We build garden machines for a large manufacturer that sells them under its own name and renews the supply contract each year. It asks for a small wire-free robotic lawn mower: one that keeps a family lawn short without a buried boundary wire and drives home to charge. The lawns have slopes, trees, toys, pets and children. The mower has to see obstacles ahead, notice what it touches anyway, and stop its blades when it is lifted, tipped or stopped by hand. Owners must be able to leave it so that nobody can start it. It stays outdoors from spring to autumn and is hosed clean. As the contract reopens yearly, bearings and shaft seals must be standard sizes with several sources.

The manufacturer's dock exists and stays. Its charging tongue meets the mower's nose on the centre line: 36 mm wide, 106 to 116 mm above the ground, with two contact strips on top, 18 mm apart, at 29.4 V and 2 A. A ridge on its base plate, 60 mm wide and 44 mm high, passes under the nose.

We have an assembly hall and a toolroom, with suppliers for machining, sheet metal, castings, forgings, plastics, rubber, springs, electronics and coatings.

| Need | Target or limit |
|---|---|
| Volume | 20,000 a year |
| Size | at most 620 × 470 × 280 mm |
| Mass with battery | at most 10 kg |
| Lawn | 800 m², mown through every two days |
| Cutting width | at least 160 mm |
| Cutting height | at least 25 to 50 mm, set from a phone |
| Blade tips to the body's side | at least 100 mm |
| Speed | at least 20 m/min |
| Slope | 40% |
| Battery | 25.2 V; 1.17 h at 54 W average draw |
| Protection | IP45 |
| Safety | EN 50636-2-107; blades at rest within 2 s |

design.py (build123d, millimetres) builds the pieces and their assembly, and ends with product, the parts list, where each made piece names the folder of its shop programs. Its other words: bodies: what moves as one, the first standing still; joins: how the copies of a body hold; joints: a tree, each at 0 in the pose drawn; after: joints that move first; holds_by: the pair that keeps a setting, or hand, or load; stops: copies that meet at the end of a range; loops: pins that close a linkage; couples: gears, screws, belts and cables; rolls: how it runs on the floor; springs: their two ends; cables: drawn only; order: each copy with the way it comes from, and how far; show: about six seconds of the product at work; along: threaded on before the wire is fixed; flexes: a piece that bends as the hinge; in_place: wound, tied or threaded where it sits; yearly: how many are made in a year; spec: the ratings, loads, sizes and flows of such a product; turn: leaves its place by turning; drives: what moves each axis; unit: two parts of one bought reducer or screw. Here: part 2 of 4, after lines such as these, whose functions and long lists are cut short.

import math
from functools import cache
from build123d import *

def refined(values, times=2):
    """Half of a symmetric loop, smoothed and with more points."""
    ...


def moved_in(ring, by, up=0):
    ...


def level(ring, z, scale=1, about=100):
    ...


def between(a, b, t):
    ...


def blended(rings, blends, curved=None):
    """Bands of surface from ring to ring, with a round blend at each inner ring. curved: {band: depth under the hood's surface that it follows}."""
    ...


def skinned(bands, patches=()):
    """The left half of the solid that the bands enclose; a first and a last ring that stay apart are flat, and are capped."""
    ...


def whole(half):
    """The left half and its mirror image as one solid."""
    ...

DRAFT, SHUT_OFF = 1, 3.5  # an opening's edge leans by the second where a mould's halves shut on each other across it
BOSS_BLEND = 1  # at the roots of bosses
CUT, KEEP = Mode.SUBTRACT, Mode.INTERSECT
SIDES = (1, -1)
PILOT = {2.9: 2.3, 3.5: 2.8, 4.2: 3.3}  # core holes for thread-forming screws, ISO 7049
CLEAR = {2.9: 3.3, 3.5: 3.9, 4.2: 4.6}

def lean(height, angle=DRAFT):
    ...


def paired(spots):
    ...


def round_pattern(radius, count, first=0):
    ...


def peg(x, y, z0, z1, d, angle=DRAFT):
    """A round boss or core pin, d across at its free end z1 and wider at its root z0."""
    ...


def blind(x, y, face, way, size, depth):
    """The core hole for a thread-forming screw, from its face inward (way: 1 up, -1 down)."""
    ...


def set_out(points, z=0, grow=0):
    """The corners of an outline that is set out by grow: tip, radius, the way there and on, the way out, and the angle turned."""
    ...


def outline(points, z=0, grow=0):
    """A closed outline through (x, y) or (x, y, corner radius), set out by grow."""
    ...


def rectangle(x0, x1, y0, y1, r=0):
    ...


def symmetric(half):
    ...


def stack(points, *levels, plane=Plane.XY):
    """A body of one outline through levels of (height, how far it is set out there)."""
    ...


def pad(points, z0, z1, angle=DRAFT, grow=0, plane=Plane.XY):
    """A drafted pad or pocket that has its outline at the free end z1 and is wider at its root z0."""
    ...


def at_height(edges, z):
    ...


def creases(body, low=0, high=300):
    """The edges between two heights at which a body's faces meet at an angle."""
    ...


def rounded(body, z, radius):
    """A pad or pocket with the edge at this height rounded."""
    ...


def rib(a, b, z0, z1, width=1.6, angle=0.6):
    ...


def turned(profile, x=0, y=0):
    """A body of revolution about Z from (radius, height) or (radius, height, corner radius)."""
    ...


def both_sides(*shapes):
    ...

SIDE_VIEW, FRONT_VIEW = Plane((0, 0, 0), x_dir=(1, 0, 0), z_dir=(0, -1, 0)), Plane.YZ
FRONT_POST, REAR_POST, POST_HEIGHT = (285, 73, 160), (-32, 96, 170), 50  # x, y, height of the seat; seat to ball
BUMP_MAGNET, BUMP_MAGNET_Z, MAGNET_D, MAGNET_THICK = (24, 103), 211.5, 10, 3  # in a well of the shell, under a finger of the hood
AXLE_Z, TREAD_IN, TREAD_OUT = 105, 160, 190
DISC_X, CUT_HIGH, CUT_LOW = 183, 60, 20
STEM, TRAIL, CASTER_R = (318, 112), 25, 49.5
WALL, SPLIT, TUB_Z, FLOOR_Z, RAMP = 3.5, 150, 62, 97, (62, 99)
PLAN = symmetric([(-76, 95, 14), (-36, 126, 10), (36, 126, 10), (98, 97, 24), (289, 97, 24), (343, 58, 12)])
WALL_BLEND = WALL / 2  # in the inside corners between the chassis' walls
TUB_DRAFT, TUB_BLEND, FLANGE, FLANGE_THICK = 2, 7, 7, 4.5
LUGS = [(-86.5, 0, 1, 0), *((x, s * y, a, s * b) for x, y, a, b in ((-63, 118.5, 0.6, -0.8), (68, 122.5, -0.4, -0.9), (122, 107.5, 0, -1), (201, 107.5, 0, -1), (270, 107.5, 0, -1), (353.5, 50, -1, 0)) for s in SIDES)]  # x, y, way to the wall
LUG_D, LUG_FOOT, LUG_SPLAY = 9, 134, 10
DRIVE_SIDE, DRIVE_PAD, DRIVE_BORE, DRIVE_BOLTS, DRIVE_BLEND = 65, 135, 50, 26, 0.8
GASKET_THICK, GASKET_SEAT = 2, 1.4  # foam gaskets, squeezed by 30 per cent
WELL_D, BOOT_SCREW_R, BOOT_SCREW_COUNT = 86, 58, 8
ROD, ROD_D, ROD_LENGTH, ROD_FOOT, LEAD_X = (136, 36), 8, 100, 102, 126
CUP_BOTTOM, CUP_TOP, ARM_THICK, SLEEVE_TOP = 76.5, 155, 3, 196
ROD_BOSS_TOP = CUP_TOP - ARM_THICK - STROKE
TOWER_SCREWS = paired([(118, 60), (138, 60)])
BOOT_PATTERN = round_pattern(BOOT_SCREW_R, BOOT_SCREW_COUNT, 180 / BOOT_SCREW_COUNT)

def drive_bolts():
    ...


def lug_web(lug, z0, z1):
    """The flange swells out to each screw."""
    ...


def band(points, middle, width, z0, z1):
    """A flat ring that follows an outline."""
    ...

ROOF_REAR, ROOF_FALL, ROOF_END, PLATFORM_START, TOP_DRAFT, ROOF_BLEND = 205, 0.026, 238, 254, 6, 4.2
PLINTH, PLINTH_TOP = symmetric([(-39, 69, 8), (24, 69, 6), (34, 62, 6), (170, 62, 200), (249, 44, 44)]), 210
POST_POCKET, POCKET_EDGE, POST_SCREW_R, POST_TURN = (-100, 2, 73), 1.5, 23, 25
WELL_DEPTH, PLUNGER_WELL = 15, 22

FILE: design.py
HALL_BOARD, HALL_GAP, HALL_REACH = (-4, 21, -6, 6), 2.3, 16  # from its chip; it hangs this far under the wall, by a screw this far from the chip
STOP_MAGNET, SMALL_MAGNET_D = (-6, 42), 6  # south pole down
KEY_SPRING = STOP_MAGNET[0], STOP_MAGNET[1] - HALL_REACH
LID_SCREWS = paired([(42, 46), (196, 42), (-32.5, 56)])
GNSS, GNSS_SCREWS = (160, 220, -22, 22), [(165, 17), (215, -17)]
LIFT_OPENING, CONSOLE_LEAD, CAMERA_LEAD, VENT = 38, (60, 0), (282, 0), (-58, -40)
RAIN_PINS, CAMERA_FEET, CAMERA_Z = paired([(-56, 10)]), paired([(280, 26), (334, 26)]), 163
SEAL_SLEEVE, FOOT_CORD = 6, 1.8  # the camera's screws pass through sleeves, each with an O-ring 6 x 1.8 or an eye of the gasket round it


def roof_height(x):
    return ROOF_REAR - ROOF_FALL * max(x - 30, 0)


def post_screws(post, side):
    turn = POST_TURN * (post is FRONT_POST)
    return [(post[0] + x, side * (post[1] + y)) for x, y in round_pattern(POST_SCREW_R, 2, -turn)]


def hall_places():
    """Each Hall board: its chip (x, y), the height of its upper face, HALL_GAP under the wall, and the way to its screw in degrees."""
    rows = [(*FRONT_POST[:2], FRONT_POST[2] - WELL_DEPTH - 2, -90), (*BUMP_MAGNET, ROOF_REAR - WALL, -90), (*STOP_MAGNET, PLINTH_TOP - WALL, -90)]
    return [(x, s * y, z - HALL_GAP, s * turn) for x, y, z, turn in rows for s in SIDES]


def hall_screw(x, y, turn):
    return x + HALL_REACH * math.cos(math.radians(turn)), y + HALL_REACH * math.sin(math.radians(turn))


def hall_seat(x, y, z, turn):
    """The boss of a Hall board's screw, and the fence that squares the board by its end."""
    root, end = (FRONT_POST[2] if x > 200 else z + HALL_GAP + WALL) - 1, HALL_BOARD[1] + 1
    return [Pos(x, y) * Rot(0, 0, turn) * s for s in (peg(HALL_REACH, 0, root, z, 6.5), rib((HALL_REACH, 0), (end, 0), root, z), rib((end, -4), (end, 4), root, z - 1.6))]


def dome(inset, foot):
    """The upper chassis' outer body, or with an inset its room."""
    with BuildPart() as body:
        add(stack(PLAN, (foot, -inset + lean(SPLIT - foot, TOP_DRAFT)), (220, -inset - lean(220 - SPLIT, TOP_DRAFT))))
        add(pad([(-100, ROOF_REAR), (30, ROOF_REAR, 100), (ROOF_END, roof_height(ROOF_END), 6), (PLATFORM_START, FRONT_POST[2], 5), (400, FRONT_POST[2]), (400, 100), (-100, 100)], -150, 150, 0, -inset, SIDE_VIEW), mode=KEEP)
        fillet([e for e in body.edges() if min((e @ t).Z for t in (0, 0.5, 1)) > FRONT_POST[2] - inset - 0.1 and not (abs((e @ 0.5).Y) < 1 and 0 < (e @ 0.5).X < 300)], WALL_BLEND if inset else ROOF_BLEND)
        add(both_sides(rounded(pad(rectangle(POST_POCKET[0], POST_POCKET[1], POST_POCKET[2], 150, 10), 225, REAR_POST[2] - inset, 3, inset), REAR_POST[2] - inset, WALL_BLEND + inset)), mode=CUT)
        if inset:
            fillet(body.edges(Select.NEW), POCKET_EDGE)
        plinth = pad(PLINTH, SPLIT + 2, PLINTH_TOP - inset, 2, -inset)
        add(rounded(plinth, PLINTH_TOP - inset, WALL_BLEND) if inset else plinth)
        if not inset:
            fillet(body.edges(Select.NEW), WALL_BLEND)
    return body.part


@cache
def make_upper_chassis():
    platform, under = FRONT_POST[2], PLINTH_TOP - WALL
    with BuildPart() as chassis:
        add(dome(0, SPLIT))
        add(stack(PLAN, (SPLIT, FLANGE), (SPLIT + WALL, FLANGE - 0.04)))
        fillet(at_height(chassis.edges(Select.NEW), SPLIT + WALL), WALL_BLEND)
        add([peg(x, y, SPLIT, SPLIT + WALL, LUG_D + 1) for x, y, _, _ in LUGS] + [lug_web(lug, SPLIT, SPLIT + WALL) for lug in LUGS])
        add(dome(WALL, SPLIT - 1), mode=CUT)
        add([peg(x, y, platform - 1, platform - WELL_DEPTH - 2, PLUNGER_WELL + 4.5) for x, y, _ in paired([FRONT_POST])])
        fillet(chassis.edges(Select.NEW), BOSS_BLEND)
        add([peg(x, y, post[2] - 1, post[2] - 12.5, 7) for post in (FRONT_POST, REAR_POST) for side in SIDES for x, y in post_screws(post, side)])
        fillet(chassis.edges(Select.NEW), BOSS_BLEND)
        add([s for place in hall_places() for s in hall_seat(*place)] + [peg(*hall_screw(x, y, turn), ROOF_REAR - 0.5, ROOF_REAR + 3, 6) for x, y, _, turn in hall_places()[2:4]])
        add([peg(x, y, platform - 1, z, d) for x, y in CAMERA_FEET for z, d in ((CAMERA_Z - GASKET_SEAT, 10), (CAMERA_Z, SEAL_SLEEVE), (platform - 10, 7))] + [peg(*CAMERA_LEAD, platform - 1, CAMERA_Z - GASKET_SEAT, 18)])
        add([peg(x, y, PLINTH_TOP - 1, PLINTH_TOP + 7, 6) for x, y in paired([KEY_SPRING])] + [peg(x, y, under + 1, under - 6, 6.5) for x, y in GNSS_SCREWS + LID_SCREWS[4:]])
        add([rib((x, -60), (x, 60), under + 1, under - 6) for x in (80, 180)])
        add([peg(x, y, platform + 1, platform - WELL_DEPTH, PLUNGER_WELL) for x, y, _ in paired([FRONT_POST])], mode=CUT)
        add([peg(x, y, SPLIT - 1, SPLIT + 4, CLEAR[4.2], 0) for x, y, _, _ in LUGS] + [peg(x, y, under - 1, PLINTH_TOP + 1, CLEAR[3.5], 0) for x, y in LID_SCREWS[:4]], mode=CUT)
        add([blind(x, y, post[2], -1, 3.5, 10.6) for post in (FRONT_POST, REAR_POST) for side in SIDES for x, y in post_screws(post, side)], mode=CUT)
        add([blind(*hall_screw(x, y, turn), z, 1, 2.9, 17 if x > 200 else 7.4) for x, y, z, turn in hall_places()], mode=CUT)
        add([blind(x, y, CAMERA_Z, -1, 3.5, 11.2) for x, y in CAMERA_FEET] + [blind(x, y, PLINTH_TOP, -1, 2.9, 7.6) for x, y in GNSS_SCREWS + LID_SCREWS[4:]], mode=CUT)
        add([peg(LEAD_X, 0, under - 1, PLINTH_TOP + 1, LIFT_OPENING, 0), peg(*CONSOLE_LEAD, under - 1, PLINTH_TOP + 1, 22, 0), peg(*CAMERA_LEAD, CAMERA_Z + 1, platform - 4, 12)], mode=CUT)
        add([peg(x, y, ROOF_REAR - 4, ROOF_REAR + 1, 3.2, 0) for x, y in RAIN_PINS + [VENT]], mode=CUT)
        add(band(LID, -2, 5.6, PLINTH_TOP - GASKET_SEAT, PLINTH_TOP + 1), mode=CUT)
    return chassis.part


# ---- Lid and stop key
LID, LID_WALL = symmetric([(18, 58, 8), (170, 58, 196), (245, 41, 40)]), 2.5
LID_GASKET = LID, -2, 4.6
LID_CROWN, LID_ARCH, LID_PEAK, LID_BEVEL = 420, 2800, (-70, 242), 3.5  # radii across and along; where the arch is highest
KEY, KEY_FOOT, KEY_TRAVEL, KEY_FLANGE, KEY_WALL = (-24, 14, -62, 62), 213, 3, 2, 2.2
KEY_FRAME = symmetric([(-38, 68.5, 7), (22, 68.5, 5), (30, 52, 3)])
KEY_DRAINS = [(-38, 0, 0), *((x, s * y, turn) for x, y, turn in ((-38, 40, 0), (-20, 68.5, 90), (10, 68.5, 90)) for s in SIDES)]  # x, y, way: slots in the frame's foot let out rain and grit
KEY_FACE = [(200, 66, 0), (224, 66, 0), (244.5, 46, 10), (247.5, 0, 400)]  # (height, y, radius)
FRAME_TOP, KEYPAD, KEYPAD_Z, KEYPAD_SCREWS = 217.5, (58, 104, -42, 42), 226.5, paired([(81, 36)])
TOUCH_KEYS, TOUCH_PAD, TOUCH_FOAM = [(94, 15 * k) for k in (2, 1, 0, -1, -2)], 10, 8.2  # conductive foam, squeezed from 11, brings each key up to the lid


def lid_crown(drop):
    """A body whose upper face is the lid's doubly curved top."""
    x, z = LID_PEAK
    with BuildPart() as crown:
        with BuildSketch(Plane.YZ.offset(x)):
            with Locations((0, z - LID_CROWN)):
                Circle(LID_CROWN - drop)
            with Locations((0, z - 20)):
                Rectangle(150, 60, mode=KEEP)
        revolve(axis=Axis((x, 0, z - LID_ARCH), (0, 1, 0)), revolution_arc=8)
    return crown.part


def lid_body(inset, foot):
    with BuildPart() as body:
        add(stack(LID, (foot, -inset + lean(PLINTH_TOP - foot, 2)), (250, -inset - lean(250 - PLINTH_TOP, 2))))
        add(lid_crown(inset), mode=KEEP)
        chamfer(body.faces().sort_by(SortBy.AREA)[-2:].sort_by(Axis.Z)[-1].edges(), LID_BEVEL - inset * 0.58)
    return body.part


def key_frame():
    return pad(KEY_FRAME, PLINTH_TOP, FRAME_TOP, grow=-lean(FRAME_TOP - PLINTH_TOP))


def key_drains():
    return [Pos(x, y) * Rot(0, 0, turn) * pad(rectangle(-4, 4, -3, 3), PLINTH_TOP - 1, PLINTH_TOP + 3.5, SHUT_OFF) for x, y, turn in KEY_DRAINS]


@cache
def make_lid():
    with BuildPart() as lid:
        add(key_frame())
        add(pad(KEY_FRAME, PLINTH_TOP - 1, KEY_FOOT + KEY_FLANGE, grow=-LID_WALL), mode=CUT)
        add([lid_body(0, PLINTH_TOP), *(peg(x, y, FRAME_TOP - 1, PLINTH_TOP, 9) for x, y in LID_SCREWS[4:])])
        add(lid_body(LID_WALL, PLINTH_TOP - 1), mode=CUT)
        add(pad(rectangle(*KEY, 4), PLINTH_TOP, FRAME_TOP + 0.1, 0, 0.3), mode=CUT)
        add(key_drains(), mode=CUT)
        add([peg(x, y, 250, PLINTH_TOP, 7) & lid_crown(1) for x, y in LID_SCREWS[:4]] + [peg(x, y, 250, KEYPAD_Z, 6) & lid_crown(1) for x, y in KEYPAD_SCREWS])
        add([blind(x, y, PLINTH_TOP, 1, 3.5, 22 if x < 100 else 14) for x, y in LID_SCREWS[:4]] + [blind(x, y, KEYPAD_Z, 1, 2.9, 7.4) for x, y in KEYPAD_SCREWS], mode=CUT)
        add([peg(x, y, PLINTH_TOP - 1, FRAME_TOP + 1, CLEAR[2.9], 0) for x, y in LID_SCREWS[4:]] + [peg(x, y, FRAME_TOP + 1, PLINTH_TOP + 2.5, 6.2) for x, y in LID_SCREWS[4:]], mode=CUT)
    return lid.part


def make_lid_gasket():
    with BuildPart() as gasket:
        add(band(*LID_GASKET, 0, GASKET_THICK))
    return gasket.part


def key_body(inset, foot):
    side = [(-40, 200), (30, 200), (30, 240), (5, 240.5, 2), (1, 248, 3), (-20, 250), (-26, 232), (-40, 232)]
    with BuildPart() as body:
        add(stack(rectangle(*KEY, 4), (foot, -inset + lean(KEY_FOOT - foot, 0.7)), (250, -inset - lean(250 - KEY_FOOT, 0.7))))
        add(pad([(y, z, r) for z, y, r in symmetric(KEY_FACE)], -40, 30, 0, -inset, FRONT_VIEW), mode=KEEP)
        add(pad(side, -70, 70, 0, -inset, SIDE_VIEW), mode=KEEP)
    return body.part


@cache
def make_stop_key():
    room = key_body(KEY_WALL, KEY_FOOT - 1)
    with BuildPart() as key:
        add(key_body(0, KEY_FOOT))
        add(pad(rectangle(*KEY, 4), KEY_FOOT, KEY_FOOT + KEY_FLANGE, 0, KEY_FLANGE))
        add(room.fillet(KEY_WALL / 2, creases(room, KEY_FOOT)), mode=CUT)
        add([peg(x, y, 250, z, d) & key_body(1, KEY_FOOT) for place, z, d in ((STOP_MAGNET, KEY_FOOT + 1, 8.6), (KEY_SPRING, 230, 9)) for x, y in paired([place])])
        fillet(key.edges(Select.NEW), BOSS_BLEND)
        add([peg(x, y, KEY_FOOT, KEY_FOOT + 4, SMALL_MAGNET_D + 0.2, 0) for x, y in paired([STOP_MAGNET])], mode=CUT)
        add([rounded(peg(x, y, KEY_FOOT, z, d), z, BOSS_BLEND) for place, z, d in ((STOP_MAGNET, 242.4, 4.4), (KEY_SPRING, 243.5, 5)) for x, y in paired([place])], mode=CUT)
    return key.part


# ---- Camera
CAMERA_WALL, CAMERA_RIM, HEAD_BACK, HEAD_FLOOR, CAMERA_FRONT = 2.5, 190, 362, 140, 401
CAMERA_PLAN = symmetric([(268, 42, 6), (346, 42, 8), (360, 37, 8), (CAMERA_FRONT - 9, 37, 8), (CAMERA_FRONT, 29, 5)])
SIDE_BOSS, SIDE_BOSS_D = (381, 160), 14
GLASS, GLASS_THICK, LAMP, LAMP_PITCH = (-25, 25, 145, 171), 2, (-22, 22, 176.5, 185.5), 11
COVER_SCREWS, COVER_TOP, LENS_Z, MODULE_SCREWS = paired([(383, 30), (308, 35)]), 196, 159, paired([(374, 21)])
COVER_RIM, COVER_BOSS, GASKET_EYE, LEAD_GASKET = CAMERA_RIM + GASKET_SEAT, 9, 10, (18, 12)
VISION, VISION_Z, VISION_SCREWS = (292, 352, -29, 29), 178, [(297, 20), (347, -20), (297, -20), (347, 20)]
SPREADER, SPREADER_TOP, THERMAL_PAD = (303, 341, -24, 24), 14, 2  # a soft pad, squeezed to 1.5, leads the vision module's heat into the die-cast cover
COVER_RECESS, COVER_RECESS_DEPTH, COVER_PIN = (274, 292, -28, 12), 2, (280, -11)


def camera_body(inset, top):
    side = [(250, CAMERA_Z), (HEAD_BACK - 1, CAMERA_Z, 3), (HEAD_BACK, HEAD_FLOOR, 4), (420, HEAD_FLOOR), (420, 210), (250, 210)]
    with BuildPart() as body:
        add(stack(CAMERA_PLAN, (135, -inset - lean(CAMERA_RIM - 135, 0.8)), (top, -inset + lean(top - CAMERA_RIM, 0.8))))
        add(pad(side, -60, 60, 0, -inset, SIDE_VIEW), mode=KEEP)
    return body.part


def camera_room():
    room = camera_body(CAMERA_WALL, CAMERA_RIM + 1)
    return room.fillet(CAMERA_WALL / 2, creases(room, high=CAMERA_RIM))


def camera_windows():
    """The openings that the front slide forms: seats of the glass and of the lamp's lens."""
    return [pad(rectangle(*size, 3), CAMERA_FRONT + 3, CAMERA_FRONT - depth, angle, grow, FRONT_VIEW) for size, depth, angle, grow in ((GLASS, 5, 1, -2), (GLASS, 1.5, 1, 0.1), (LAMP, 5, 0.6, 0))]


@cache
def make_camera_housing():
    floor = CAMERA_Z + CAMERA_WALL
    with BuildPart() as housing:
        add(camera_body(0, CAMERA_RIM))
        add([pad(rectangle(*GLASS, 3), CAMERA_FRONT - 2, CAMERA_FRONT + 1.5, 3, 2.6, FRONT_VIEW), pad(rectangle(*LAMP, 3), CAMERA_FRONT - 2, CAMERA_FRONT + 1, 3, 2, FRONT_VIEW)])
        add(both_sides(SIDE_VIEW * turned([(0, 35.5), (SIDE_BOSS_D / 2, 35.5), (SIDE_BOSS_D / 2 - 0.3, 38), (5, 38), (4.8, 37.2), (3, 37.2), (2.8, 38), (0, 38)], *SIDE_BOSS)))
        add(camera_room(), mode=CUT)
        add([peg(x, y, (HEAD_FLOOR if x > HEAD_BACK else CAMERA_Z) + 1, CAMERA_RIM, COVER_BOSS, 0.6) for x, y in COVER_SCREWS])
        add([peg(x, y, HEAD_FLOOR + 1, LENS_Z, 6.2) for x, y in MODULE_SCREWS] + [peg(x, y, floor - 1, VISION_Z, 6.2) for x, y in VISION_SCREWS])
        fillet(housing.edges(Select.NEW), BOSS_BLEND)
        add([blind(x, y, CAMERA_RIM, -1, 3.5, 12.5) for x, y in COVER_SCREWS] + [blind(x, y, LENS_Z, -1, 2.9, 14) for x, y in MODULE_SCREWS] + [blind(x, y, VISION_Z, -1, 2.9, VISION_Z - floor) for x, y in VISION_SCREWS], mode=CUT)
        add([rounded(peg(x, y, HEAD_FLOOR - 1, CAMERA_RIM - 15, 4.6, 0.8), CAMERA_RIM - 15, BOSS_BLEND) for x, y in COVER_SCREWS], mode=CUT)
        add([peg(x, y, CAMERA_Z - 1, floor + 1, CLEAR[3.5], 0) for x, y in CAMERA_FEET] + [peg(*CAMERA_LEAD, CAMERA_Z - 1, floor + 1, 12, 0)] + camera_windows(), mode=CUT)
    return housing.part


@cache
def make_camera_cover():
    with BuildPart() as cover:
        add(stack(CAMERA_PLAN, (COVER_RIM, 0.3), (COVER_TOP - 2.5, 0.18), (COVER_TOP, -2.2)))
        add(stack(CAMERA_PLAN, (CAMERA_RIM - 1, -2.4), (COVER_TOP - CAMERA_WALL, -2.9)), mode=CUT)
        add([peg(x, y, COVER_TOP - 2, z, d, 3) for x, y in COVER_SCREWS for z, d in ((COVER_RIM, 10.5), (CAMERA_RIM, SEAL_SLEEVE - 0.1))])
        add(pad(rectangle(*COVER_RECESS, 3), COVER_TOP - 2, COVER_TOP - COVER_RECESS_DEPTH - CAMERA_WALL, 15, 1.2))
        add([peg(x, y, COVER_TOP + 1, CAMERA_RIM + 2.5, 7.2, 5) for x, y in COVER_SCREWS] + [peg(x, y, COVER_TOP, CAMERA_RIM - 1, CLEAR[3.5] - 0.1, 3) for x, y in COVER_SCREWS], mode=CUT)
        add(pad(rectangle(*COVER_RECESS, 3), COVER_TOP + 1, COVER_TOP - COVER_RECESS_DEPTH, 30), mode=CUT)
        add(peg(*COVER_PIN, COVER_TOP - COVER_RECESS_DEPTH - 1, COVER_TOP + 6, 7, 3))
        add(peg(*COVER_PIN, CAMERA_RIM, COVER_TOP + 4, 3, 4), mode=CUT)
    return cover.part


def gasket_opening():
    """The inner outline of the camera's gasket, with an eye at each screw."""
    r, points = GASKET_EYE / 2, [(tip.X, tip.Y, radius) for tip, radius, *_ in set_out(CAMERA_PLAN, 0, -CAMERA_WALL) if tip.Y > 0]
    for x, y in COVER_SCREWS[::2]:
        points += [(x - r, y + COVER_BOSS / 2, 0), (x - r, y - r, r - 0.5), (x + r, y - r, r - 0.5), (x + r, y + COVER_BOSS / 2, 0)]
    return symmetric(sorted(points, key=lambda p: p[0]))


def make_camera_gasket():
    with BuildPart() as gasket:
        add(pad(CAMERA_PLAN, 0, GASKET_THICK, 0))
        add([pad(gasket_opening(), -1, 3, 0)] + [peg(x, y, -1, 3, SEAL_SLEEVE + 0.2, 0) for x, y in COVER_SCREWS], mode=CUT)
    return gasket.part


LAMP_Z, LENS_BACK, LAMP_BOARD_GAP, LAMP_PEG = (LAMP[2] + LAMP[3]) / 2, CAMERA_FRONT - 4.1, 2.5, 24


def make_lamp_lens():
    """Four lenses on a bar, along Z from its back."""
    half = (LAMP[3] - LAMP[2]) / 2
    with BuildPart() as lens:
        add(pad(rectangle(-LAMP_PEG - 2.5, LAMP_PEG + 2.5, -half - 1.5, half + 1.5, 2), 0, 1.4, 0))
        add(pad(rectangle(LAMP[0], LAMP[1], -half, half, 3), 1, 3.6, 0, -0.1))
        with Locations(*[((k - 1.5) * LAMP_PITCH, 0, 0.9) for k in range(4)]):
            add(Solid.make_sphere(4.6, angle1=30))
        add([peg(s * LAMP_PEG, 0, 0.5, -LAMP_BOARD_GAP, 3.6, 0) for s in SIDES] + [peg(s * LAMP_PEG, 0, 0, -LAMP_BOARD_GAP - 2, 2.1, 0) for s in SIDES])
    return lens.part

# ---- Wheel drives, along the axle from the mower's middle
GEAR_FACE, GEAR_D, GEAR_LENGTH, GEAR_PILOT, GEAR_BOLTS, SHAFT_D, SHAFT_FLAT, SHAFT_END = 141, 42, 84, 22, 35, 12, 4.5, 193
HOUSING_END, BOSS_END, BOSS_D = 152, 157, 56
BEARING_D, BEARING_Z, SEAL_Z = 21, 144.5, 150  # bearing 6801, whose outer ring floats in a seat bored H7, and lip seal 12 x 22 x 7
SHAFT_PLAY = 0.03  # the shaft is f7: the inner ring slides on and is set with retaining compound, so that no press bears on the gearbox
SEAT_LEAD, PILOT_PLAY = 0.5, 0.5  # the bearing centres the gearbox before its screws are tightened, so the pilot is free
HOUSING_BLEND, GEAR_BLEND, GEAR_CHAMFER = 1.2, 0.8, 0.5  # the smaller blend clears the gearbox's chamfer and its screws' heads
ORING_Z, ORING_CORD = 131, 2  # O-ring 46 x 2
HUB_START, HUB_END, HUB_LEAD, WEB_THICK = 158, 181, 0.6, 3
DRIVER_HEX, DRIVER_FLANGE, DRIVER_DRAFT, SHAFT_SHOULDER, WHEEL_BOSS = 17, 26, 1, 178, 24.4  # the wheel's metal driver
WHEEL_WASHER = 24, 8.4, 2  # ISO 7093 M8
TYRE_IN, TYRE_R, LUG_R, LUG_COUNT, LUG_LAP = 97.5, 100, 105, 16, 2.5
TREAD_MID = (TREAD_IN + TREAD_OUT) / 2
CAP_TOP, CAP_FOOT, CAP_DOME, CAP_R, CAP_WALL, DISH_R, FAN_R, FAN_Z, FAN_RISE, FAN_RIBS, FAN_PITCH = 196.5, 188, 1000, 95, 2.2, 76, 63, 184.5, 0.2, 47, 5.6
TONGUE, PANEL = [(-110, 55), (31, 29, 20), (31, -29, 20), (-110, -55)], [(-74, 24, 6), (11, 14, 6), (11, -14, 6), (-74, -24, 6)]
CAP_FLAT = 0.5  # a flat on the rim keeps the gate's scar off the wheel
SNAP_R, SNAP_WIDTH, SNAP_THICK, SNAP_BARB, SNAPS, CATCH, POCKET_BLEND = 90, 12, 1.6, 0.8, 4, (176, 179), 1.2


def make_drive_housing():
    half, plate = DRIVE_SIDE / 2, GEAR_FACE + 3
    with BuildPart() as housing:
        add(pad(rectangle(-half, half, -half, half, 6), DRIVE_PAD, HOUSING_END, grow=-0.3))
        add(pad(rectangle(-half, half, -half, half, 6), DRIVE_PAD - 1, HOUSING_END - 2.5, grow=-2.8), mode=CUT)
        add([peg(x, y, HOUSING_END - 1, DRIVE_PAD, 11.4) for x, y in drive_bolts()])
        spigot, groove = DRIVE_BORE / 2 - 0.25, DRIVE_BORE / 2 - 0.8 * ORING_CORD
        add(turned([(0, 127), (groove - 0.2, 127), (groove, ORING_Z + 1.4), (spigot, ORING_Z + 1.4), (spigot + 0.1, DRIVE_PAD), (25.6, DRIVE_PAD), (26, HOUSING_END - 2), (BOSS_D / 2, HOUSING_END - 1), (BOSS_D / 2 - 0.2, BOSS_END), (0, BOSS_END)]))
        fillet(at_height(housing.edges(), HOUSING_END - 2.5) + at_height(housing.edges(Select.NEW), HOUSING_END), HOUSING_BLEND)
        add(turned([(13.5, plate), (22.3, plate, GEAR_BLEND), (22.6, HOUSING_END - 1), (25.2, HOUSING_END + 1), (25.4, BOSS_END + 1), (13.3, BOSS_END + 1)]), mode=CUT)
        add(turned([(0, 126), (GEAR_D / 2 + 0.5, 126), (GEAR_D / 2 + 0.25, GEAR_FACE, GEAR_BLEND), ((GEAR_PILOT + PILOT_PLAY) / 2, GEAR_FACE), ((GEAR_PILOT + PILOT_PLAY) / 2, GEAR_FACE + 1.7), (9, GEAR_FACE + 1.7), (9, BEARING_Z), (BEARING_D / 2, BEARING_Z),
                    (BEARING_D / 2, SEAL_Z - SEAT_LEAD), (10.9, SEAL_Z + 0.3), (10.96, BOSS_END - 0.6), (11.5, BOSS_END + 0.5), (0, BOSS_END + 0.5)]), mode=CUT)
        add([peg(x, y, HOUSING_END + 1, DRIVE_PAD + 6.5, 8.4, 0.6) for x, y in drive_bolts()] + [peg(x, y, DRIVE_PAD + 7, DRIVE_PAD - 1, CLEAR[4.2], 0.6) for x, y in drive_bolts()], mode=CUT)
        add([peg(x, y, GEAR_FACE - 1, plate + 1, 4.4, 0) for x, y in round_pattern(GEAR_BOLTS / 2, 4)], mode=CUT)
    return housing.part


def make_wheel_motor():
    back = GEAR_FACE - GEAR_LENGTH
    with BuildPart() as motor:
        add(turned([(0, back), (17, back), (17, back + 6), (20.5, back + 6), (20.5, back + 42), (GEAR_D / 2, back + 42), (GEAR_D / 2, GEAR_FACE - GEAR_CHAMFER), (GEAR_D / 2 - GEAR_CHAMFER, GEAR_FACE),
                    (GEAR_PILOT / 2, GEAR_FACE), (GEAR_PILOT / 2, GEAR_FACE + 1.5), (0, GEAR_FACE + 1.5)]))
        add([peg(0, 0, GEAR_FACE + 2, GEAR_FACE - 20, SHAFT_D + 0.05, 0)] + [peg(x, y, GEAR_FACE + 1, GEAR_FACE - 9, 4, 0) for x, y in round_pattern(GEAR_BOLTS / 2, 4)], mode=CUT)
    return motor.part


def make_wheel_shaft():
    r = (SHAFT_D - SHAFT_PLAY) / 2
    with BuildPart() as shaft:
        add(turned([(0, GEAR_FACE - 20), (r, GEAR_FACE - 20), (r, SHAFT_SHOULDER - 0.3), (r - 0.3, SHAFT_SHOULDER), (4, SHAFT_SHOULDER), (4, SHAFT_END - 1), (3.2, SHAFT_END), (0, SHAFT_END)]))
        add(pad(rectangle(SHAFT_FLAT, 9, -9, 9), HUB_START - 0.5, HUB_END, 0), mode=CUT)
    return shaft.part


def driver_hexagon():
    return pad([(x, y, 1) for x, y in round_pattern(DRIVER_HEX / math.sqrt(3), 6, 30)], TREAD_IN, HUB_END, DRIVER_DRAFT)


def make_wheel_driver():
    """It takes the torque from the shaft's flat. The nut clamps its end wall to the shaft's shoulder, and draws the wheel onto its tapered hexagon and its flange."""
    bore, flat = SHAFT_D + 0.06, SHAFT_FLAT + 0.03
    with BuildPart() as driver:
        add([peg(0, 0, TREAD_IN, HUB_START, DRIVER_FLANGE, 3), driver_hexagon()])
        add(peg(0, 0, HUB_START - 1, SHAFT_SHOULDER, bore, 0.6) & pad(rectangle(-9, flat, -9, 9), HUB_START - 1, SHAFT_SHOULDER, 0.6), mode=CUT)
        add([peg(0, 0, SHAFT_SHOULDER - 1, HUB_END + 1, 8.2, 2), peg(0, 0, HUB_START - 1, HUB_START + HUB_LEAD, bore + 0.2, 45)], mode=CUT)
    return driver.part


def snap_planes():
    return [Rot(0, 0, 360 * k / SNAPS) for k in range(SNAPS)]


@cache
def make_wheel():
    """Closed toward the chassis, ribbed under the cap; the cap's hooks are freed through four pockets."""
    web, half, slot = TREAD_IN + WEB_THICK, SNAP_WIDTH / 2, SNAP_R - SNAP_THICK - 1.2
    with BuildPart() as wheel:
        add(turned([(0, TREAD_IN), (TYRE_IN - 0.2, TREAD_IN), (TYRE_IN, TREAD_MID), (TYRE_IN - 0.2, TREAD_OUT), (CAP_R + 0.35, TREAD_OUT), (CAP_R + 0.3, CAP_FOOT),
                    (CAP_R - 1.1, CAP_FOOT), (CAP_R - 1.5, web, WEB_THICK / 2), (WHEEL_BOSS / 2 + 0.4, web, WEB_THICK / 2), (WHEEL_BOSS / 2, HUB_END), (0, HUB_END)]))
        add([turn * pad(symmetric([(slot - 3, half + 3.5, POCKET_BLEND + 2.2), (CAP_R, half + 3.5)]), web - 1, CATCH[1]) for turn in snap_planes()])
        fillet([e for e in wheel.edges(Select.NEW) if (e @ 0.5).Z < CATCH[1] - 0.1], POCKET_BLEND)
        add([Rot(0, 0, 30 * k + 15) * rib((8, 0), (CAP_R, 0), web - 1, CATCH[1], 1.7) for k in range(12)])
        add(turned([(51, web - 1), (51.3, CATCH[1] - 1), (52.7, CATCH[1] - 1), (53, web - 1)]))
        add([turn * pad(rectangle(slot - 0.8, CAP_R - 2, -half - 1.3, half + 1.3, POCKET_BLEND), TREAD_IN - 1, CATCH[0]) for turn in snap_planes()], mode=CUT)
        add([turn * pad(rectangle(slot, SNAP_R + 0.05, -half - 0.5, half + 0.5), CATCH[0] - 1, CATCH[1] + 1, 0) for turn in snap_planes()], mode=CUT)
        add(driver_hexagon(), mode=CUT)
    return wheel.part


@cache
def make_tyre():
    def lug(way):
        edge, lap = TREAD_MID + way * (TREAD_OUT - TREAD_MID), TREAD_MID - way * LUG_LAP
        return Solid.make_loft([outline([(TYRE_R - 1.5, -w - 0.8), (r, -w, 0.8), (r, w, 0.8), (TYRE_R - 1.5, w + 0.8)], z) for z, w, r in ((lap, 2.9, LUG_R - 0.05), (TREAD_MID, 3, LUG_R), (edge, 2.1, LUG_R - 0.4))], True)
    with BuildPart() as tyre:
        add(turned([(TYRE_IN - 0.2, TREAD_IN), (TYRE_R - 0.4, TREAD_IN), (TYRE_R, TREAD_MID), (TYRE_R - 0.4, TREAD_OUT), (TYRE_IN - 0.2, TREAD_OUT), (TYRE_IN, TREAD_MID)]))
        add([Rot(0, 0, 90 + 360 * (k + (way < 0) / 2) / LUG_COUNT) * lug(way) for way in SIDES for k in range(LUG_COUNT)])
    return tyre.part


def cap_height(r):
    return CAP_TOP - CAP_DOME + math.sqrt(CAP_DOME ** 2 - r * r)


def cap_dome(radius, drop, foot):
    with BuildPart() as body:
        with BuildSketch(Plane.XZ):
            with BuildLine():
                arc = ThreePointArc(*[(r, cap_height(r) - drop) for r in (0, radius / 2, radius - 3)])
                Polyline(arc @ 1, (radius - 0.02, cap_height(radius) - drop - 1.6), (radius, foot), (0, foot), arc @ 0)
            make_face()
        revolve(axis=Axis.Z)
    return body.part


def cap_dish(grow):
    """The C-shaped hollow round the cap's tongue."""
    slope = (DISH_R - FAN_R) / (cap_height(DISH_R) - FAN_Z)
    hollow = turned([(0, FAN_Z + FAN_RISE * FAN_R - grow), (FAN_R + grow * 0.3, FAN_Z - grow), (FAN_R + grow * 0.3 + slope * (20 + grow), FAN_Z + 20), (0, FAN_Z + 20)])
    return hollow - stack(TONGUE, (FAN_Z - 5, 5 - grow), (FAN_Z + 22, -4 - grow))


@cache
def make_wheel_cap():
    blade = Solid.make_loft([Plane.YZ.offset(r) * outline([(-w, z - 0.6), (w, z - 0.6), (w * 0.3, z + 0.9), (-w * 0.3, z + 0.9)]) for r, w, z in ((r, r * 0.036, FAN_Z + FAN_RISE * (FAN_R - r)) for r in (26, FAN_R + 0.3))], True)
    barb, root, (under, over) = SNAP_R + SNAP_BARB, cap_height(SNAP_R) - 1.2, CATCH
    arm = [(SNAP_R - SNAP_THICK - 0.2, root), (SNAP_R - SNAP_THICK, under - 3.2), (SNAP_R - 0.5, under - 3.2), (barb, under - 0.7), (barb, under - 0.2), (SNAP_R - 0.1, under - 0.2),
           (SNAP_R - 0.1, over + 0.2), (barb + 0.05, over + 1), (barb + 0.17, root)]
    with BuildPart() as cap:
        add(cap_dome(CAP_R, 0, CAP_FOOT))
        add(peg(0, 0, CAP_TOP - 6, FAN_Z - 4, 2 * DISH_R, 0))
        add(cap_dish(0), mode=CUT)
        add([Rot(0, 0, (k - FAN_RIBS // 2) * FAN_PITCH) * blade for k in range(FAN_RIBS)])
        add(cap_dome(CAP_R - CAP_WALL, CAP_WALL, FAN_Z - 5) - cap_dish(CAP_WALL), mode=CUT)
        add(band(PANEL, 0, 1.4, CAP_TOP - 6, CAP_TOP + 9) - cap_dome(CAP_R, 0.7, FAN_Z), mode=CUT)
        add([turn * pad(arm, -SNAP_WIDTH / 2, SNAP_WIDTH / 2, 0, plane=SIDE_VIEW) for turn in snap_planes()])
        add(pad(rectangle(-CAP_R, CAP_R, CAP_R - CAP_FLAT, 2 * CAP_R), CAP_TOP, CAP_FOOT), mode=CUT)
    return cap.part


# ---- Casters: from the stem's axis, X the way the wheel stands off
CASTER_ROD, ROD_BEND, ROD_TOP, ROD_ELBOW, ROD_OFFSET, ROD_TIP = 8, 10, 180, 107, 35, -19
ROD_CHAMFER = 0.5
CASTER_WIDTH, CASTER_WALL, CASTER_BOLTS, CASTER_GROOVES, CASTER_HUB = 48, 2.5, 29, 18, 1.5
BUSH_BORE, BUSH_D, BUSH_FLANGE, BUSH_LENGTH = 8.08, 10, 15, 10  # flanged plain bush 8 x 10 x 10
CLIP_D, CLIP_HEIGHT = 15, 1.3  # push-on washer for 8 mm rod
WASHER = 16, 8.4, 1.6  # ISO 7089 M8


def caster_path():
    return [(0, 0, ROD_TOP), (0, 0, ROD_ELBOW), (0, ROD_OFFSET, ROD_ELBOW), (TRAIL, ROD_OFFSET, CASTER_R), (TRAIL, ROD_TIP, CASTER_R)]


def make_caster_rod():
    with BuildPart() as rod:
        with BuildLine() as path:
            FilletPolyline(*caster_path(), radius=ROD_BEND)
        with BuildSketch(Plane.XY.offset(ROD_TOP)):
            Circle(CASTER_ROD / 2)
        sweep(path=path.line)
        chamfer(rod.faces().filter_by(GeomType.PLANE).edges(), ROD_CHAMFER)
    return rod.part


def caster_half():
    """One half of a caster wheel, along Z from the seam: tread, side wall and hub."""
    side, seat = CASTER_WIDTH / 2, CASTER_HUB + 0.2
    with BuildPart() as half:
        with BuildSketch(Plane.XZ):
            with BuildLine():
                for d in (0, CASTER_WALL):
                    ThreePointArc((CASTER_R - d, 0), (CASTER_R - 0.7 - d, 9), (CASTER_R - 2.4 - d, 18 - d * 0.15))
                    ThreePointArc((CASTER_R - 2.4 - d, 18 - d * 0.15), (CASTER_R - 4.7 - d * 0.75, 22.3 - d * 0.75), (CASTER_R - 9.4, side - d))
                Line((CASTER_R, 0), (CASTER_R - CASTER_WALL, 0))
                Polyline((CASTER_R - 9.4, side), (0, side), (0, seat), (7.3, seat), (7.6, side - CASTER_WALL), (CASTER_R - 9.4, side - CASTER_WALL))
            make_face()
        revolve(axis=Axis.Z)
        add([Rot(0, 0, 120 * k + 60) * rib((6.5, 0), (CASTER_R - 4.2, 0), side - 2, 4, 1.4) for k in range(3)])
        groove = Solid.make_loft([outline([(r - 0.7, 0), (r + 1, -w), (r + 1, w)], z) for z, r, w in ((-1, CASTER_R, 1.6), (9, CASTER_R - 0.7, 2), (19, CASTER_R - 2.2, 2.2))], True)
        add([Rot(0, 0, 360 * k / CASTER_GROOVES) * groove for k in range(CASTER_GROOVES)], mode=CUT)
        add([peg(0, 0, seat - 1, seat + BUSH_LENGTH, BUSH_D - 0.05, 0), peg(0, 0, seat, side - CASTER_WALL, CASTER_ROD + 0.8)], mode=CUT)
    return half.part


@cache
def make_caster_inner():
    side = CASTER_WIDTH / 2
    with BuildPart() as half:
        add(caster_half())
        add([peg(x, y, side - 1, 0, 7) for x, y in round_pattern(CASTER_BOLTS, 3)])
        add([blind(x, y, 0, 1, 3.5, 20) for x, y in round_pattern(CASTER_BOLTS, 3)] + [peg(0, 0, side + 1, side - 4, CASTER_ROD + 0.8)], mode=CUT)
    return half.part


@cache
def make_caster_outer():
    side = CASTER_WIDTH / 2
    with BuildPart() as half:
        add(caster_half())
        add([peg(x, y, side - 1, 0, 12) for x, y in round_pattern(CASTER_BOLTS, 3)])
        add([peg(x, y, side + 1, 3, 8) for x, y in round_pattern(CASTER_BOLTS, 3)] + [peg(x, y, -1, 4, CLEAR[3.5], 0) for x, y in round_pattern(CASTER_BOLTS, 3)], mode=CUT)
        add(turned([(12, side - 0.4), (13, side - 0.4), (13, side + 1), (12, side + 1)]), mode=CUT)
    return half.part


# ---- Cutting unit: from the disc's axis, at the greatest height
BLADE, BLADE_THICK, BLADE_PIVOT, BLADE_HOLE, BLADE_CORNER = (-9, 34.6, -8.5, 8.5), 1, 55, 6.3, 0.6
BLADE_BEVEL, BLADE_LAND = 20, 0.1
DISC_R, DISC_Z, DISC_THICK, DISC_DISH, HUB_BOLTS, SPARE_TURN = 62.5, 61.3, 3, 3, 15, 15
INSERT_D, INSERT_LENGTH, INSERT_FLANGE = 5.6, 6, (8, 1)  # flanged heat-set insert M4 x 6, set from above; its 6.3 knurl is drawn at the hole's size
HUB_Z = DISC_Z + DISC_DISH + DISC_THICK
HUB_D, HUB_THICK, HUB_PILOT, HUB_NOSE, HUB_TOP, HUB_NECK, HUB_CHAMFER, SPINDLE_D = 42, 6, 17, 62, 77, 14, 0.5, 8
SPINDLE_FLAT, SPINDLE_PLAY = 3.5, 0.02
SET_Z, DOG_D, DOG_LENGTH = HUB_Z + HUB_THICK / 2, 2.5, 2  # the set screw's dog stands in a hole in the spindle's flat, so that the hub cannot drop
MOTOR_D, MOTOR_LENGTH, MOTOR_BOLTS, MOTOR_PILOT, CUP_D, CUP_FLOOR = 54, 58, 19, 22, 74, 3.5
MOTOR_GROOVE = 22.7, 25.4, 1.5  # for an O-ring 46 x 2
SLEEVE_D, CHIMNEY_D, GUIDE_BUSH, ROD_PLAY, ROD_SLOT = 14.4, 17.4, 8, 0.15, 0.6  # two bushes in the left sleeve guide the cutter; the right one is a slot that keeps it from turning
GUARD_BOLTS, BOOT_WALL, BOOT_IN, BOOT_OUT, BOOT_FOLDS, BOOT_RING_THICK = 32.5, 1, 40, 50, 3, 3
BOOT_FLANGE, BOOT_SLEEVE = 1.5, 5.8  # sleeves round the screws stop the flanges at this thickness
BOOT_BEADS, BEAD_WIDTH, BOOT_SQUEEZE = (GUARD_BOLTS, 53.5), 1.6, 0.45  # each flange seals by a narrow bead, the upper one inside its screws
BOOT_EYE = 3.9  # the lower bead runs from screw to screw, and round each at this radius
GUARD_TOP, GUARD_WALL, GUARD_HOLE = CUP_BOTTOM - BOOT_FLANGE, 2.5, 48
GUARD_RIM = [(112, 0), (112, 14), (109, 24), (92, 37), (76, 58), (60, 81), (36, 99), (4, 106), (-40, 101), (-88, 94), (-112, 84), (-120, 45), (-120, 0)]
GUARD_EDGE, GUARD_FLAT, GUARD_BACK, GUARD_BACK_R, GUARD_RIBS = 59, 62, -70, 320, (42, 64, 86, 108, 126)
NUT_FLANGE, NUT_BODY, NUT_SCREWS, LEAD_D, LEAD_PITCH, LEAD_TIP = 22, 10.2, 8, 8, 2, 110  # Tr8 x 2
TOWER, TOWER_THICK, LIFT_D, LIFT_LENGTH, LIFT_BOLTS = (108, 148, -48, 48), 3, 25, 40, 8.5
CUP_RIM, SLEEVE_BLEND, CHIMNEY_BLEND = 2.5, 1, 1.3
ROD_SEAT, ROD_SEAT_SLOT = ROD_D + 0.1, 9  # the tower holds the left rod in a hole, and the right one in a slot that takes up the scatter of their distance
LIFT_Z, SLEEVE_WAIST = 177, (CUP_TOP - ARM_THICK + SLEEVE_TOP) / 2
TOWER_DECK = LIFT_Z - TOWER_THICK


def make_blade():
    """The origin is the pivot, on the underside."""
    half, run = BLADE[3], (BLADE_THICK - BLADE_LAND) / math.tan(math.radians(BLADE_BEVEL))
    with BuildPart() as blade:
        with BuildSketch(Plane.YZ.offset(BLADE[0])):
            Polygon((-half + run, 0), (half - run, 0), (half, BLADE_THICK - BLADE_LAND), (half, BLADE_THICK), (-half, BLADE_THICK), (-half, BLADE_THICK - BLADE_LAND), align=None)
        extrude(amount=BLADE[1] - BLADE[0])
        add(pad(rectangle(*BLADE, BLADE_CORNER), -1, 2, 0), mode=KEEP)
        Cylinder(BLADE_HOLE / 2, 5, mode=CUT)
    return blade.part


def make_disc():
    low, high = DISC_Z, DISC_Z + DISC_DISH
    with BuildPart() as disc:
        add(turned([(HUB_PILOT / 2 + 0.1, high), (27, high, 8), (38, low, 8), (DISC_R - 0.1, low, 1), (DISC_R, low + DISC_THICK), (39, low + DISC_THICK, 8), (28, HUB_Z, 8), (HUB_PILOT / 2 + 0.1, HUB_Z)]))
        add([peg(x, y, low + 1, low + INSERT_LENGTH - INSERT_FLANGE[1], 2 * INSERT_D) for x, y in round_pattern(BLADE_PIVOT, 4)])
        add([peg(x, y, low - 1, HUB_Z + 2, INSERT_D, 0) for x, y in round_pattern(BLADE_PIVOT, 4)], mode=CUT)
        add([peg(x, y, low - 1, HUB_Z + 1, 4.3, 0) for x, y in round_pattern(HUB_BOLTS, 8) + round_pattern(BLADE_PIVOT - 1, 4, SPARE_TURN)], mode=CUT)
        with BuildSketch(Plane.XY.offset(low)):
            with PolarLocations(BLADE_PIVOT - 1, 4, SPARE_TURN):
                RegularPolygon(3.5, 6, major_radius=False)
        extrude(amount=1.2, mode=CUT)
    return disc.part


def make_hub():
    """The D-shaped bore takes the torque from the spindle's flat."""
    core = SPINDLE_FLAT - 0.1
    with BuildPart() as hub:
        add(turned([(core, HUB_NOSE), (HUB_PILOT / 2 - HUB_CHAMFER, HUB_NOSE), (HUB_PILOT / 2, HUB_NOSE + HUB_CHAMFER), (HUB_PILOT / 2, HUB_Z), (HUB_D / 2, HUB_Z), (HUB_D / 2, HUB_Z + HUB_THICK),
                    (HUB_NECK / 2, HUB_Z + HUB_THICK), (HUB_NECK / 2, HUB_TOP - HUB_CHAMFER), (HUB_NECK / 2 - HUB_CHAMFER, HUB_TOP), (SPINDLE_D / 2 + HUB_CHAMFER, HUB_TOP), (core, HUB_TOP - SPINDLE_D / 2 - HUB_CHAMFER + core)]))
        with BuildSketch(Plane.XY.offset(HUB_NOSE)):
            Circle(SPINDLE_D / 2)
            with Locations((SPINDLE_FLAT + 2, 0)):
                Rectangle(4, SPINDLE_D, mode=CUT)
        extrude(amount=HUB_TOP - HUB_NOSE, mode=CUT)
        add([peg(x, y, HUB_Z - 1, HUB_TOP, 4, 0) for x, y in round_pattern(HUB_BOLTS, 4, 45)] + [FRONT_VIEW * peg(0, SET_Z, 0, HUB_D, 4, 0)], mode=CUT)
    return hub.part


def make_blade_motor():
    face = CUP_BOTTOM + CUP_FLOOR
    with BuildPart() as motor:
        add(turned([(0, face - 2), (MOTOR_PILOT / 2, face - 2), (MOTOR_PILOT / 2, face), (MOTOR_D / 2, face), (MOTOR_D / 2, face + MOTOR_LENGTH - 4, 2), (12, face + MOTOR_LENGTH - 4), (12, face + MOTOR_LENGTH), (0, face + MOTOR_LENGTH)]))
        add([turned([(0, face - 3), (5.03, face - 3), (5.03, face + 8), (15, face + 8), (15, face + 44), (5.03, face + 44), (5.03, face + 54), (0, face + 54)])] + [peg(x, y, face - 1, face + 8, 4, 0) for x, y in round_pattern(MOTOR_BOLTS, 4)], mode=CUT)
    return motor.part


def make_blade_rotor():
    face = CUP_BOTTOM + CUP_FLOOR
    r = (SPINDLE_D - SPINDLE_PLAY) / 2
    with BuildPart() as rotor:
        add(turned([(0, HUB_NOSE + 1), (r - 0.5, HUB_NOSE + 1), (r, HUB_NOSE + 1.5), (r, HUB_TOP), (5, HUB_TOP), (5, face + 8.1), (14.5, face + 8.1), (14.5, face + 43.9), (5, face + 43.9), (5, face + 53), (0, face + 53)]))
        add([pad(rectangle(SPINDLE_FLAT - SPINDLE_PLAY, 6, -5, 5), HUB_NOSE, HUB_TOP, 0), FRONT_VIEW * peg(0, SET_Z, SPINDLE_D, SPINDLE_FLAT - DOG_LENGTH - 0.5, DOG_D + 0.2, 0)], mode=CUT)
    return rotor.part


@cache
def make_motor_cup():
    r, rod, lead, arm = CUP_D / 2, (ROD[0] - DISC_X, ROD[1]), LEAD_X - DISC_X, CUP_TOP - ARM_THICK
    wide, long, seat = (ROD_D + ROD_PLAY) / 2, (ROD_D + ROD_PLAY + ROD_SLOT) / 2, (BUSH_D - 0.05) / 2
    slot = rectangle(rod[0] - wide, rod[0] + wide, -rod[1] - long, -rod[1] + long, wide - 0.2)
    with BuildPart() as cup:
        add(turned([(0, CUP_BOTTOM), (r, CUP_BOTTOM), (r + lean(arm - CUP_BOTTOM, 0.7), arm, ARM_THICK / 2), (r + CUP_RIM, arm), (r + CUP_RIM, CUP_TOP), (0, CUP_TOP)]))
        add(pad(symmetric([(-10, 38), (rod[0] - 4, rod[1] + 10, 8), (lead - 14, 12, 8)]), arm, CUP_TOP, 0))
        add([peg(x, y, CUP_TOP - 1, SLEEVE_TOP, SLEEVE_D, 0.55) for x, y in paired([rod])])
        fillet(cup.edges(Select.NEW), SLEEVE_BLEND)
        add([peg(lead, s * NUT_SCREWS, arm + 1, arm - 6, 5.6) for s in SIDES])
        add(both_sides(rib((rod[0] + 5.5, rod[1] - 1), (-24, 29.5), CUP_TOP - 1, CUP_TOP + 16, 2), rib((rod[0] - 3, rod[1] - 5), (lead - 7, 14), CUP_TOP - 1, CUP_TOP + 16, 2)))
        add(rounded(peg(0, 0, CUP_TOP + 1, CUP_BOTTOM + CUP_FLOOR, CUP_D - 5.2, 0.7), CUP_BOTTOM + CUP_FLOOR, CUP_FLOOR / 2), mode=CUT)
        add([peg(x, y, CUP_BOTTOM + 1, CUP_BOTTOM + 13, 7.5) for x, y in round_pattern(GUARD_BOLTS, 4, 45)])
        add([blind(x, y, CUP_BOTTOM, 1, 3.5, 11) for x, y in round_pattern(GUARD_BOLTS, 4, 45)] + [peg(x, y, CUP_BOTTOM - 1, CUP_BOTTOM + 5, 4.4, 0) for x, y in round_pattern(MOTOR_BOLTS, 4)], mode=CUT)
        add([peg(0, 0, CUP_BOTTOM - 1, CUP_BOTTOM + 5, MOTOR_PILOT + 0.2, 0), peg(lead, 0, arm - 7, CUP_TOP + 1, NUT_BODY + 0.1, 0.6)], mode=CUT)
        add([bore for end in (arm - 1, SLEEVE_TOP + 1) for bore in (peg(*rod, end, SLEEVE_WAIST, ROD_D + 0.7, 0.55), pad(slot, end, SLEEVE_WAIST, 0.55))], mode=CUT)
        add([turned([(0, end - way), (seat + 0.5, end - way), (seat + 0.5, end), (seat, end + way * 0.5), (seat, end + way * (GUIDE_BUSH + 0.3)), (0, end + way * (GUIDE_BUSH + 0.3))], *rod) for end, way in ((arm, 1), (SLEEVE_TOP, -1))], mode=CUT)
        add(turned(rectangle(*MOTOR_GROOVE[:2], CUP_BOTTOM + CUP_FLOOR - MOTOR_GROOVE[2], CUP_BOTTOM + CUP_FLOOR + 1)), mode=CUT)
        add([peg(lead, s * NUT_SCREWS, CUP_TOP + 1, arm - 7, PILOT[2.9] - 0.1, 0.5) for s in SIDES], mode=CUT)
    return cup.part


def tower_body():
    """The tower's outside; its open front leans back."""
    front = Plane((TOWER[1] + 2.5, 0, LIFT_Z), z_dir=(1, 0, lean(1, SHUT_OFF)))
    return pad(rectangle(TOWER[0], TOWER[1] + 20, TOWER[2], TOWER[3], 5), ROD_BOSS_TOP, LIFT_Z, 1.5, 2.5).split(front, Keep.BOTTOM)


@cache
def make_tower():
    foot, top, (rod_x, rod_y) = ROD_BOSS_TOP, ROD_FOOT + ROD_LENGTH, ROD
    slot = rectangle(rod_x - ROD_SEAT / 2, rod_x + ROD_SEAT / 2, -rod_y - ROD_SEAT_SLOT / 2, -rod_y + ROD_SEAT_SLOT / 2, ROD_SEAT / 2 - 0.2)
    with BuildPart() as tower:
        add(tower_body())
        add(pad(rectangle(TOWER[0] + 2, TOWER[1], -66, 66, 4), foot, foot + TOWER_THICK, 0))
        fillet(at_height(tower.edges(Select.NEW), foot + TOWER_THICK), TOWER_THICK / 2)
        add([peg(x, y, LIFT_Z - 1, z, d) for x, y in paired([ROD]) for z, d in ((SLEEVE_TOP + TOWER_THICK, CHIMNEY_D + 5), (top + 2.5, ROD_D + 5))])
        fillet(tower.edges(Select.NEW), CHIMNEY_BLEND)
        add(rounded(pad(rectangle(TOWER[0], TOWER[1] + 20, TOWER[2], TOWER[3], 5), foot - 1, TOWER_DECK, 1.5), TOWER_DECK, TOWER_THICK / 2), mode=CUT)
        add([rounded(peg(x, y, TOWER_DECK - 1, SLEEVE_TOP, CHIMNEY_D), SLEEVE_TOP, CHIMNEY_BLEND) for x, y in paired([ROD])], mode=CUT)
        add([peg(*ROD, SLEEVE_TOP - 1, top + 0.1, ROD_SEAT, 0), pad(slot, SLEEVE_TOP - 1, top + 0.1, 0)] + [peg(x, y, foot - 1, foot + 4, CLEAR[3.5], 0) for x, y in TOWER_SCREWS], mode=CUT)
        add([peg(LEAD_X, 0, TOWER_DECK - 1, LIFT_Z + 1, 10.2, 0)] + [peg(LEAD_X + s * LIFT_BOLTS, 0, TOWER_DECK - 1, LIFT_Z + 1, 3.3, 0) for s in SIDES], mode=CUT)
    return tower.part


def make_guide_rod():
    with BuildPart() as rod:
        Cylinder(ROD_D / 2, ROD_LENGTH, align=(Align.CENTER, Align.CENTER, Align.MIN))
        chamfer(rod.edges().filter_by(GeomType.CIRCLE), ROD_CHAMFER)
    return rod.part


def make_lift_motor():
    with BuildPart() as motor:
        add(turned([(0, -2), (5, -2), (5, 0), (LIFT_D / 2, 0), (LIFT_D / 2, 19), (12, 19), (12, LIFT_LENGTH - 5), (10, LIFT_LENGTH - 5), (10, LIFT_LENGTH), (0, LIFT_LENGTH)]))
        add([turned([(0, -3), (2.03, -3), (2.03, 6), (4.1, 6), (4.1, 9), (0, 9)])] + [peg(s * LIFT_BOLTS, 0, -1, 6, 3, 0) for s in SIDES], mode=CUT)
    return motor.part


def make_lead_screw():
    with BuildPart() as screw:
        add(turned([(0, LEAD_TIP - LIFT_Z), (3, LEAD_TIP - LIFT_Z), (LEAD_D / 2, LEAD_TIP - LIFT_Z + 1), (LEAD_D / 2, -2.5), (2, -2.5), (2, 6.05), (4, 6.05), (4, 8.95), (0, 8.95)]))
    return screw.part


def make_lead_nut():
    with BuildPart() as nut:
        add(turned([(LEAD_D / 2 + 0.05, -6), (NUT_BODY / 2, -6), (NUT_BODY / 2, 0), (NUT_FLANGE / 2, 0), (NUT_FLANGE / 2, 2), (NUT_BODY / 2, 2), (NUT_BODY / 2, 5), (LEAD_D / 2 + 0.05, 5)]))
        add([peg(0, s * NUT_SCREWS, -1, 3, CLEAR[2.9], 0) for s in SIDES], mode=CUT)
    return nut.part


@cache
def make_boot():
    low, high = GUARD_TOP, FLOOR_Z - BOOT_FLANGE
    pitch = (high - CUP_BOTTOM - 0.5) / BOOT_FOLDS
    bead = lambda r, z: [(r - BEAD_WIDTH / 2, z), (r - BEAD_WIDTH / 4, z + BOOT_SQUEEZE), (r + BEAD_WIDTH / 4, z + BOOT_SQUEEZE), (r + BEAD_WIDTH / 2, z)]
    inside, outside = [(GUARD_HOLE / 2 + 1, CUP_BOTTOM), *bead(BOOT_BEADS[0], CUP_BOTTOM)], [(GUARD_HOLE / 2 + 1, low)]
    z = CUP_BOTTOM
    for k in range(BOOT_FOLDS):
        outside += [(BOOT_OUT, z - BOOT_FLANGE * (k == 0) - 0.6 * (k > 0), 1.2), (BOOT_OUT, z + pitch * 0.42, 1.2), (BOOT_IN + BOOT_WALL, z + pitch * 0.55, 0.4), (BOOT_IN + BOOT_WALL, z + pitch * 0.75, 0.4)]
        inside += [(BOOT_OUT - BOOT_WALL, z + 0.4 * (k > 0), 0.3), (BOOT_OUT - BOOT_WALL, z + pitch * 0.42 - BOOT_WALL, 0.3), (BOOT_IN, z + pitch * 0.55 - BOOT_WALL, 1.2), (BOOT_IN, z + pitch * 0.75 + BOOT_WALL, 1.2)]
        z += pitch
    with BuildPart() as boot:
        add(turned(outside + [(BOOT_OUT, high), (BOOT_SCREW_R + 5, high), (BOOT_SCREW_R + 5, FLOOR_Z), *bead(BOOT_BEADS[1], FLOOR_Z)[::-1], (BOOT_OUT - 3, FLOOR_Z)] + inside[::-1]))
        add([turned(bead(BOOT_EYE, CUP_BOTTOM), x, y) for x, y in round_pattern(GUARD_BOLTS, 4, 45)])
        add([peg(x, y, low - 1, CUP_BOTTOM + 1, BOOT_SLEEVE + 0.2, 0) for x, y in round_pattern(GUARD_BOLTS, 4, 45)] + [peg(x, y, high - 1, FLOOR_Z + 1, BOOT_SLEEVE + 0.2, 0) for x, y in BOOT_PATTERN], mode=CUT)
    return boot.part


def make_boot_ring():
    with BuildPart() as ring:
        add(turned([(BOOT_OUT + 2, 0), (BOOT_SCREW_R + 6, 0), (BOOT_SCREW_R + 5.9, -BOOT_RING_THICK), (BOOT_OUT + 2.1, -BOOT_RING_THICK)]))
        add([peg(x, y, -1, BOOT_FLANGE, BOOT_SLEEVE) for x, y in BOOT_PATTERN])
        add([peg(x, y, 2, -4, CLEAR[3.5], 0) for x, y in BOOT_PATTERN], mode=CUT)
    return ring.part


def guard_body(drop, foot):
    """The left half of the guard's dish, lowered by drop."""
    rim = moved_in(refined([(x, y, GUARD_EDGE) for x, y in GUARD_RIM], 1), drop)
    crown = [Vector(p.X, p.Y).normalized() * GUARD_FLAT + Vector(0, 0, GUARD_TOP - drop) for p in rim]
    knee = [Vector(*tuple(between(p, c, 0.12))[:2], GUARD_TOP - 3 - drop) for p, c in zip(rim, crown)]
    return skinned(blended([level(moved_in(rim, -0.15 * (GUARD_EDGE - foot)), foot), knee, crown], [9]))


@cache
def guard_forms():
    outer = guard_body(0, GUARD_EDGE - 3)
    raised = guard_body(-1.3, GUARD_EDGE - 4)
    fins = [raised & Rot(0, 0, a) * pad(rectangle(GUARD_FLAT + 3, 150, -0.9, 0.9), 50, 80, 0) for a in GUARD_RIBS]
    back = peg(GUARD_BACK - GUARD_BACK_R, 0, 40, 90, 2 * GUARD_BACK_R, 2)
    with BuildPart() as outside:
        add([outer, *fins, *(peg(x, y, GUARD_TOP - 1, CUP_BOTTOM, BOOT_SLEEVE) for x, y in round_pattern(GUARD_BOLTS, 4, 45)[:2])])
        add(pad(rectangle(-150, 150, -5, 150), 40, GUARD_EDGE, 0), mode=CUT)
    with BuildPart() as room:
        add(guard_body(GUARD_WALL, GUARD_EDGE - 5))
        add([peg(0, 0, GUARD_TOP, GUARD_TOP - 6, GUARD_HOLE + 4), rib((95, 15), (112, 15), 76, GUARD_EDGE + 1, 1.8), rib((95, 0), (112, 0), 76, GUARD_EDGE + 1, 1.8)], mode=CUT)
    return outside.solid(), room.solid(), [back, peg(0, 0, 60, 80, GUARD_HOLE), *(peg(x, y, 70, 80, CLEAR[3.5], 0) for x, y in round_pattern(GUARD_BOLTS, 4, 45)[:2])]


@cache
def make_guard():
    outside, room, cuts = guard_forms()
    with BuildPart() as guard:
        add(outside)
        add(room, mode=CUT)
        add(cuts, mode=CUT)
    return whole(guard.solid())


# ---- Shell posts: from the seat
BALL_D, NECK_D, SHANK_D, COLLAR_D, COLLAR_Z, COLLAR_THICK = 10, 6, 9, 15, 31, 3
BASE_REACH, BASE_THICK, BASE_NECK_D, BASE_TOP, PLUNGER_D, PLUNGER_FOOT, PLUNGER_LIFT = 30, 3, 28.8, 8, 14.9, 2.5, 6
COIL_D, COIL_WIRE, COIL_Z, GRIP = 14.4, 2.2, 9, 5  # each end of the spring is forced over a stud's knurled spigot
COIL_BORE = COIL_D - 2 * COIL_WIRE
SPIGOT_D = COIL_BORE + 0.08  # the knurls stand 0.3 over what grips them; they are drawn plain
PIN_D, PIN_LENGTH, PIN_TAIL = 7, 8, 5  # the knurled shank of the lower stud; in a plunger its tail shuts the magnet in
BELLOWS_IN, BELLOWS_OUT, BELLOWS_WALL, BELLOWS_FOLDS = 15, 18.5, 1, 3
LIFT_MAGNET_Z = 2 - WELL_DEPTH  # shut in over the plunger's floor, it gives its sensor 36 mT of 44 at rest, and 22 where the lift trips, 1.5 up
TAIL_ROOM, PLUNGER_FLAT = 0.5, 0.7  # between the stud's tail and the pressed-in magnet; a flat on the foot keeps the gate's scar off the well
BASE_RING, BASE_GROOVE = 23, (11.1, 13.8, 1.5)  # an O-ring 23 x 2 keeps water out of the plunger's well
BEND_Z, PLUNGER_RIM = (COIL_Z + COLLAR_Z) / 2, PLUNGER_WELL / 2 - 0.3
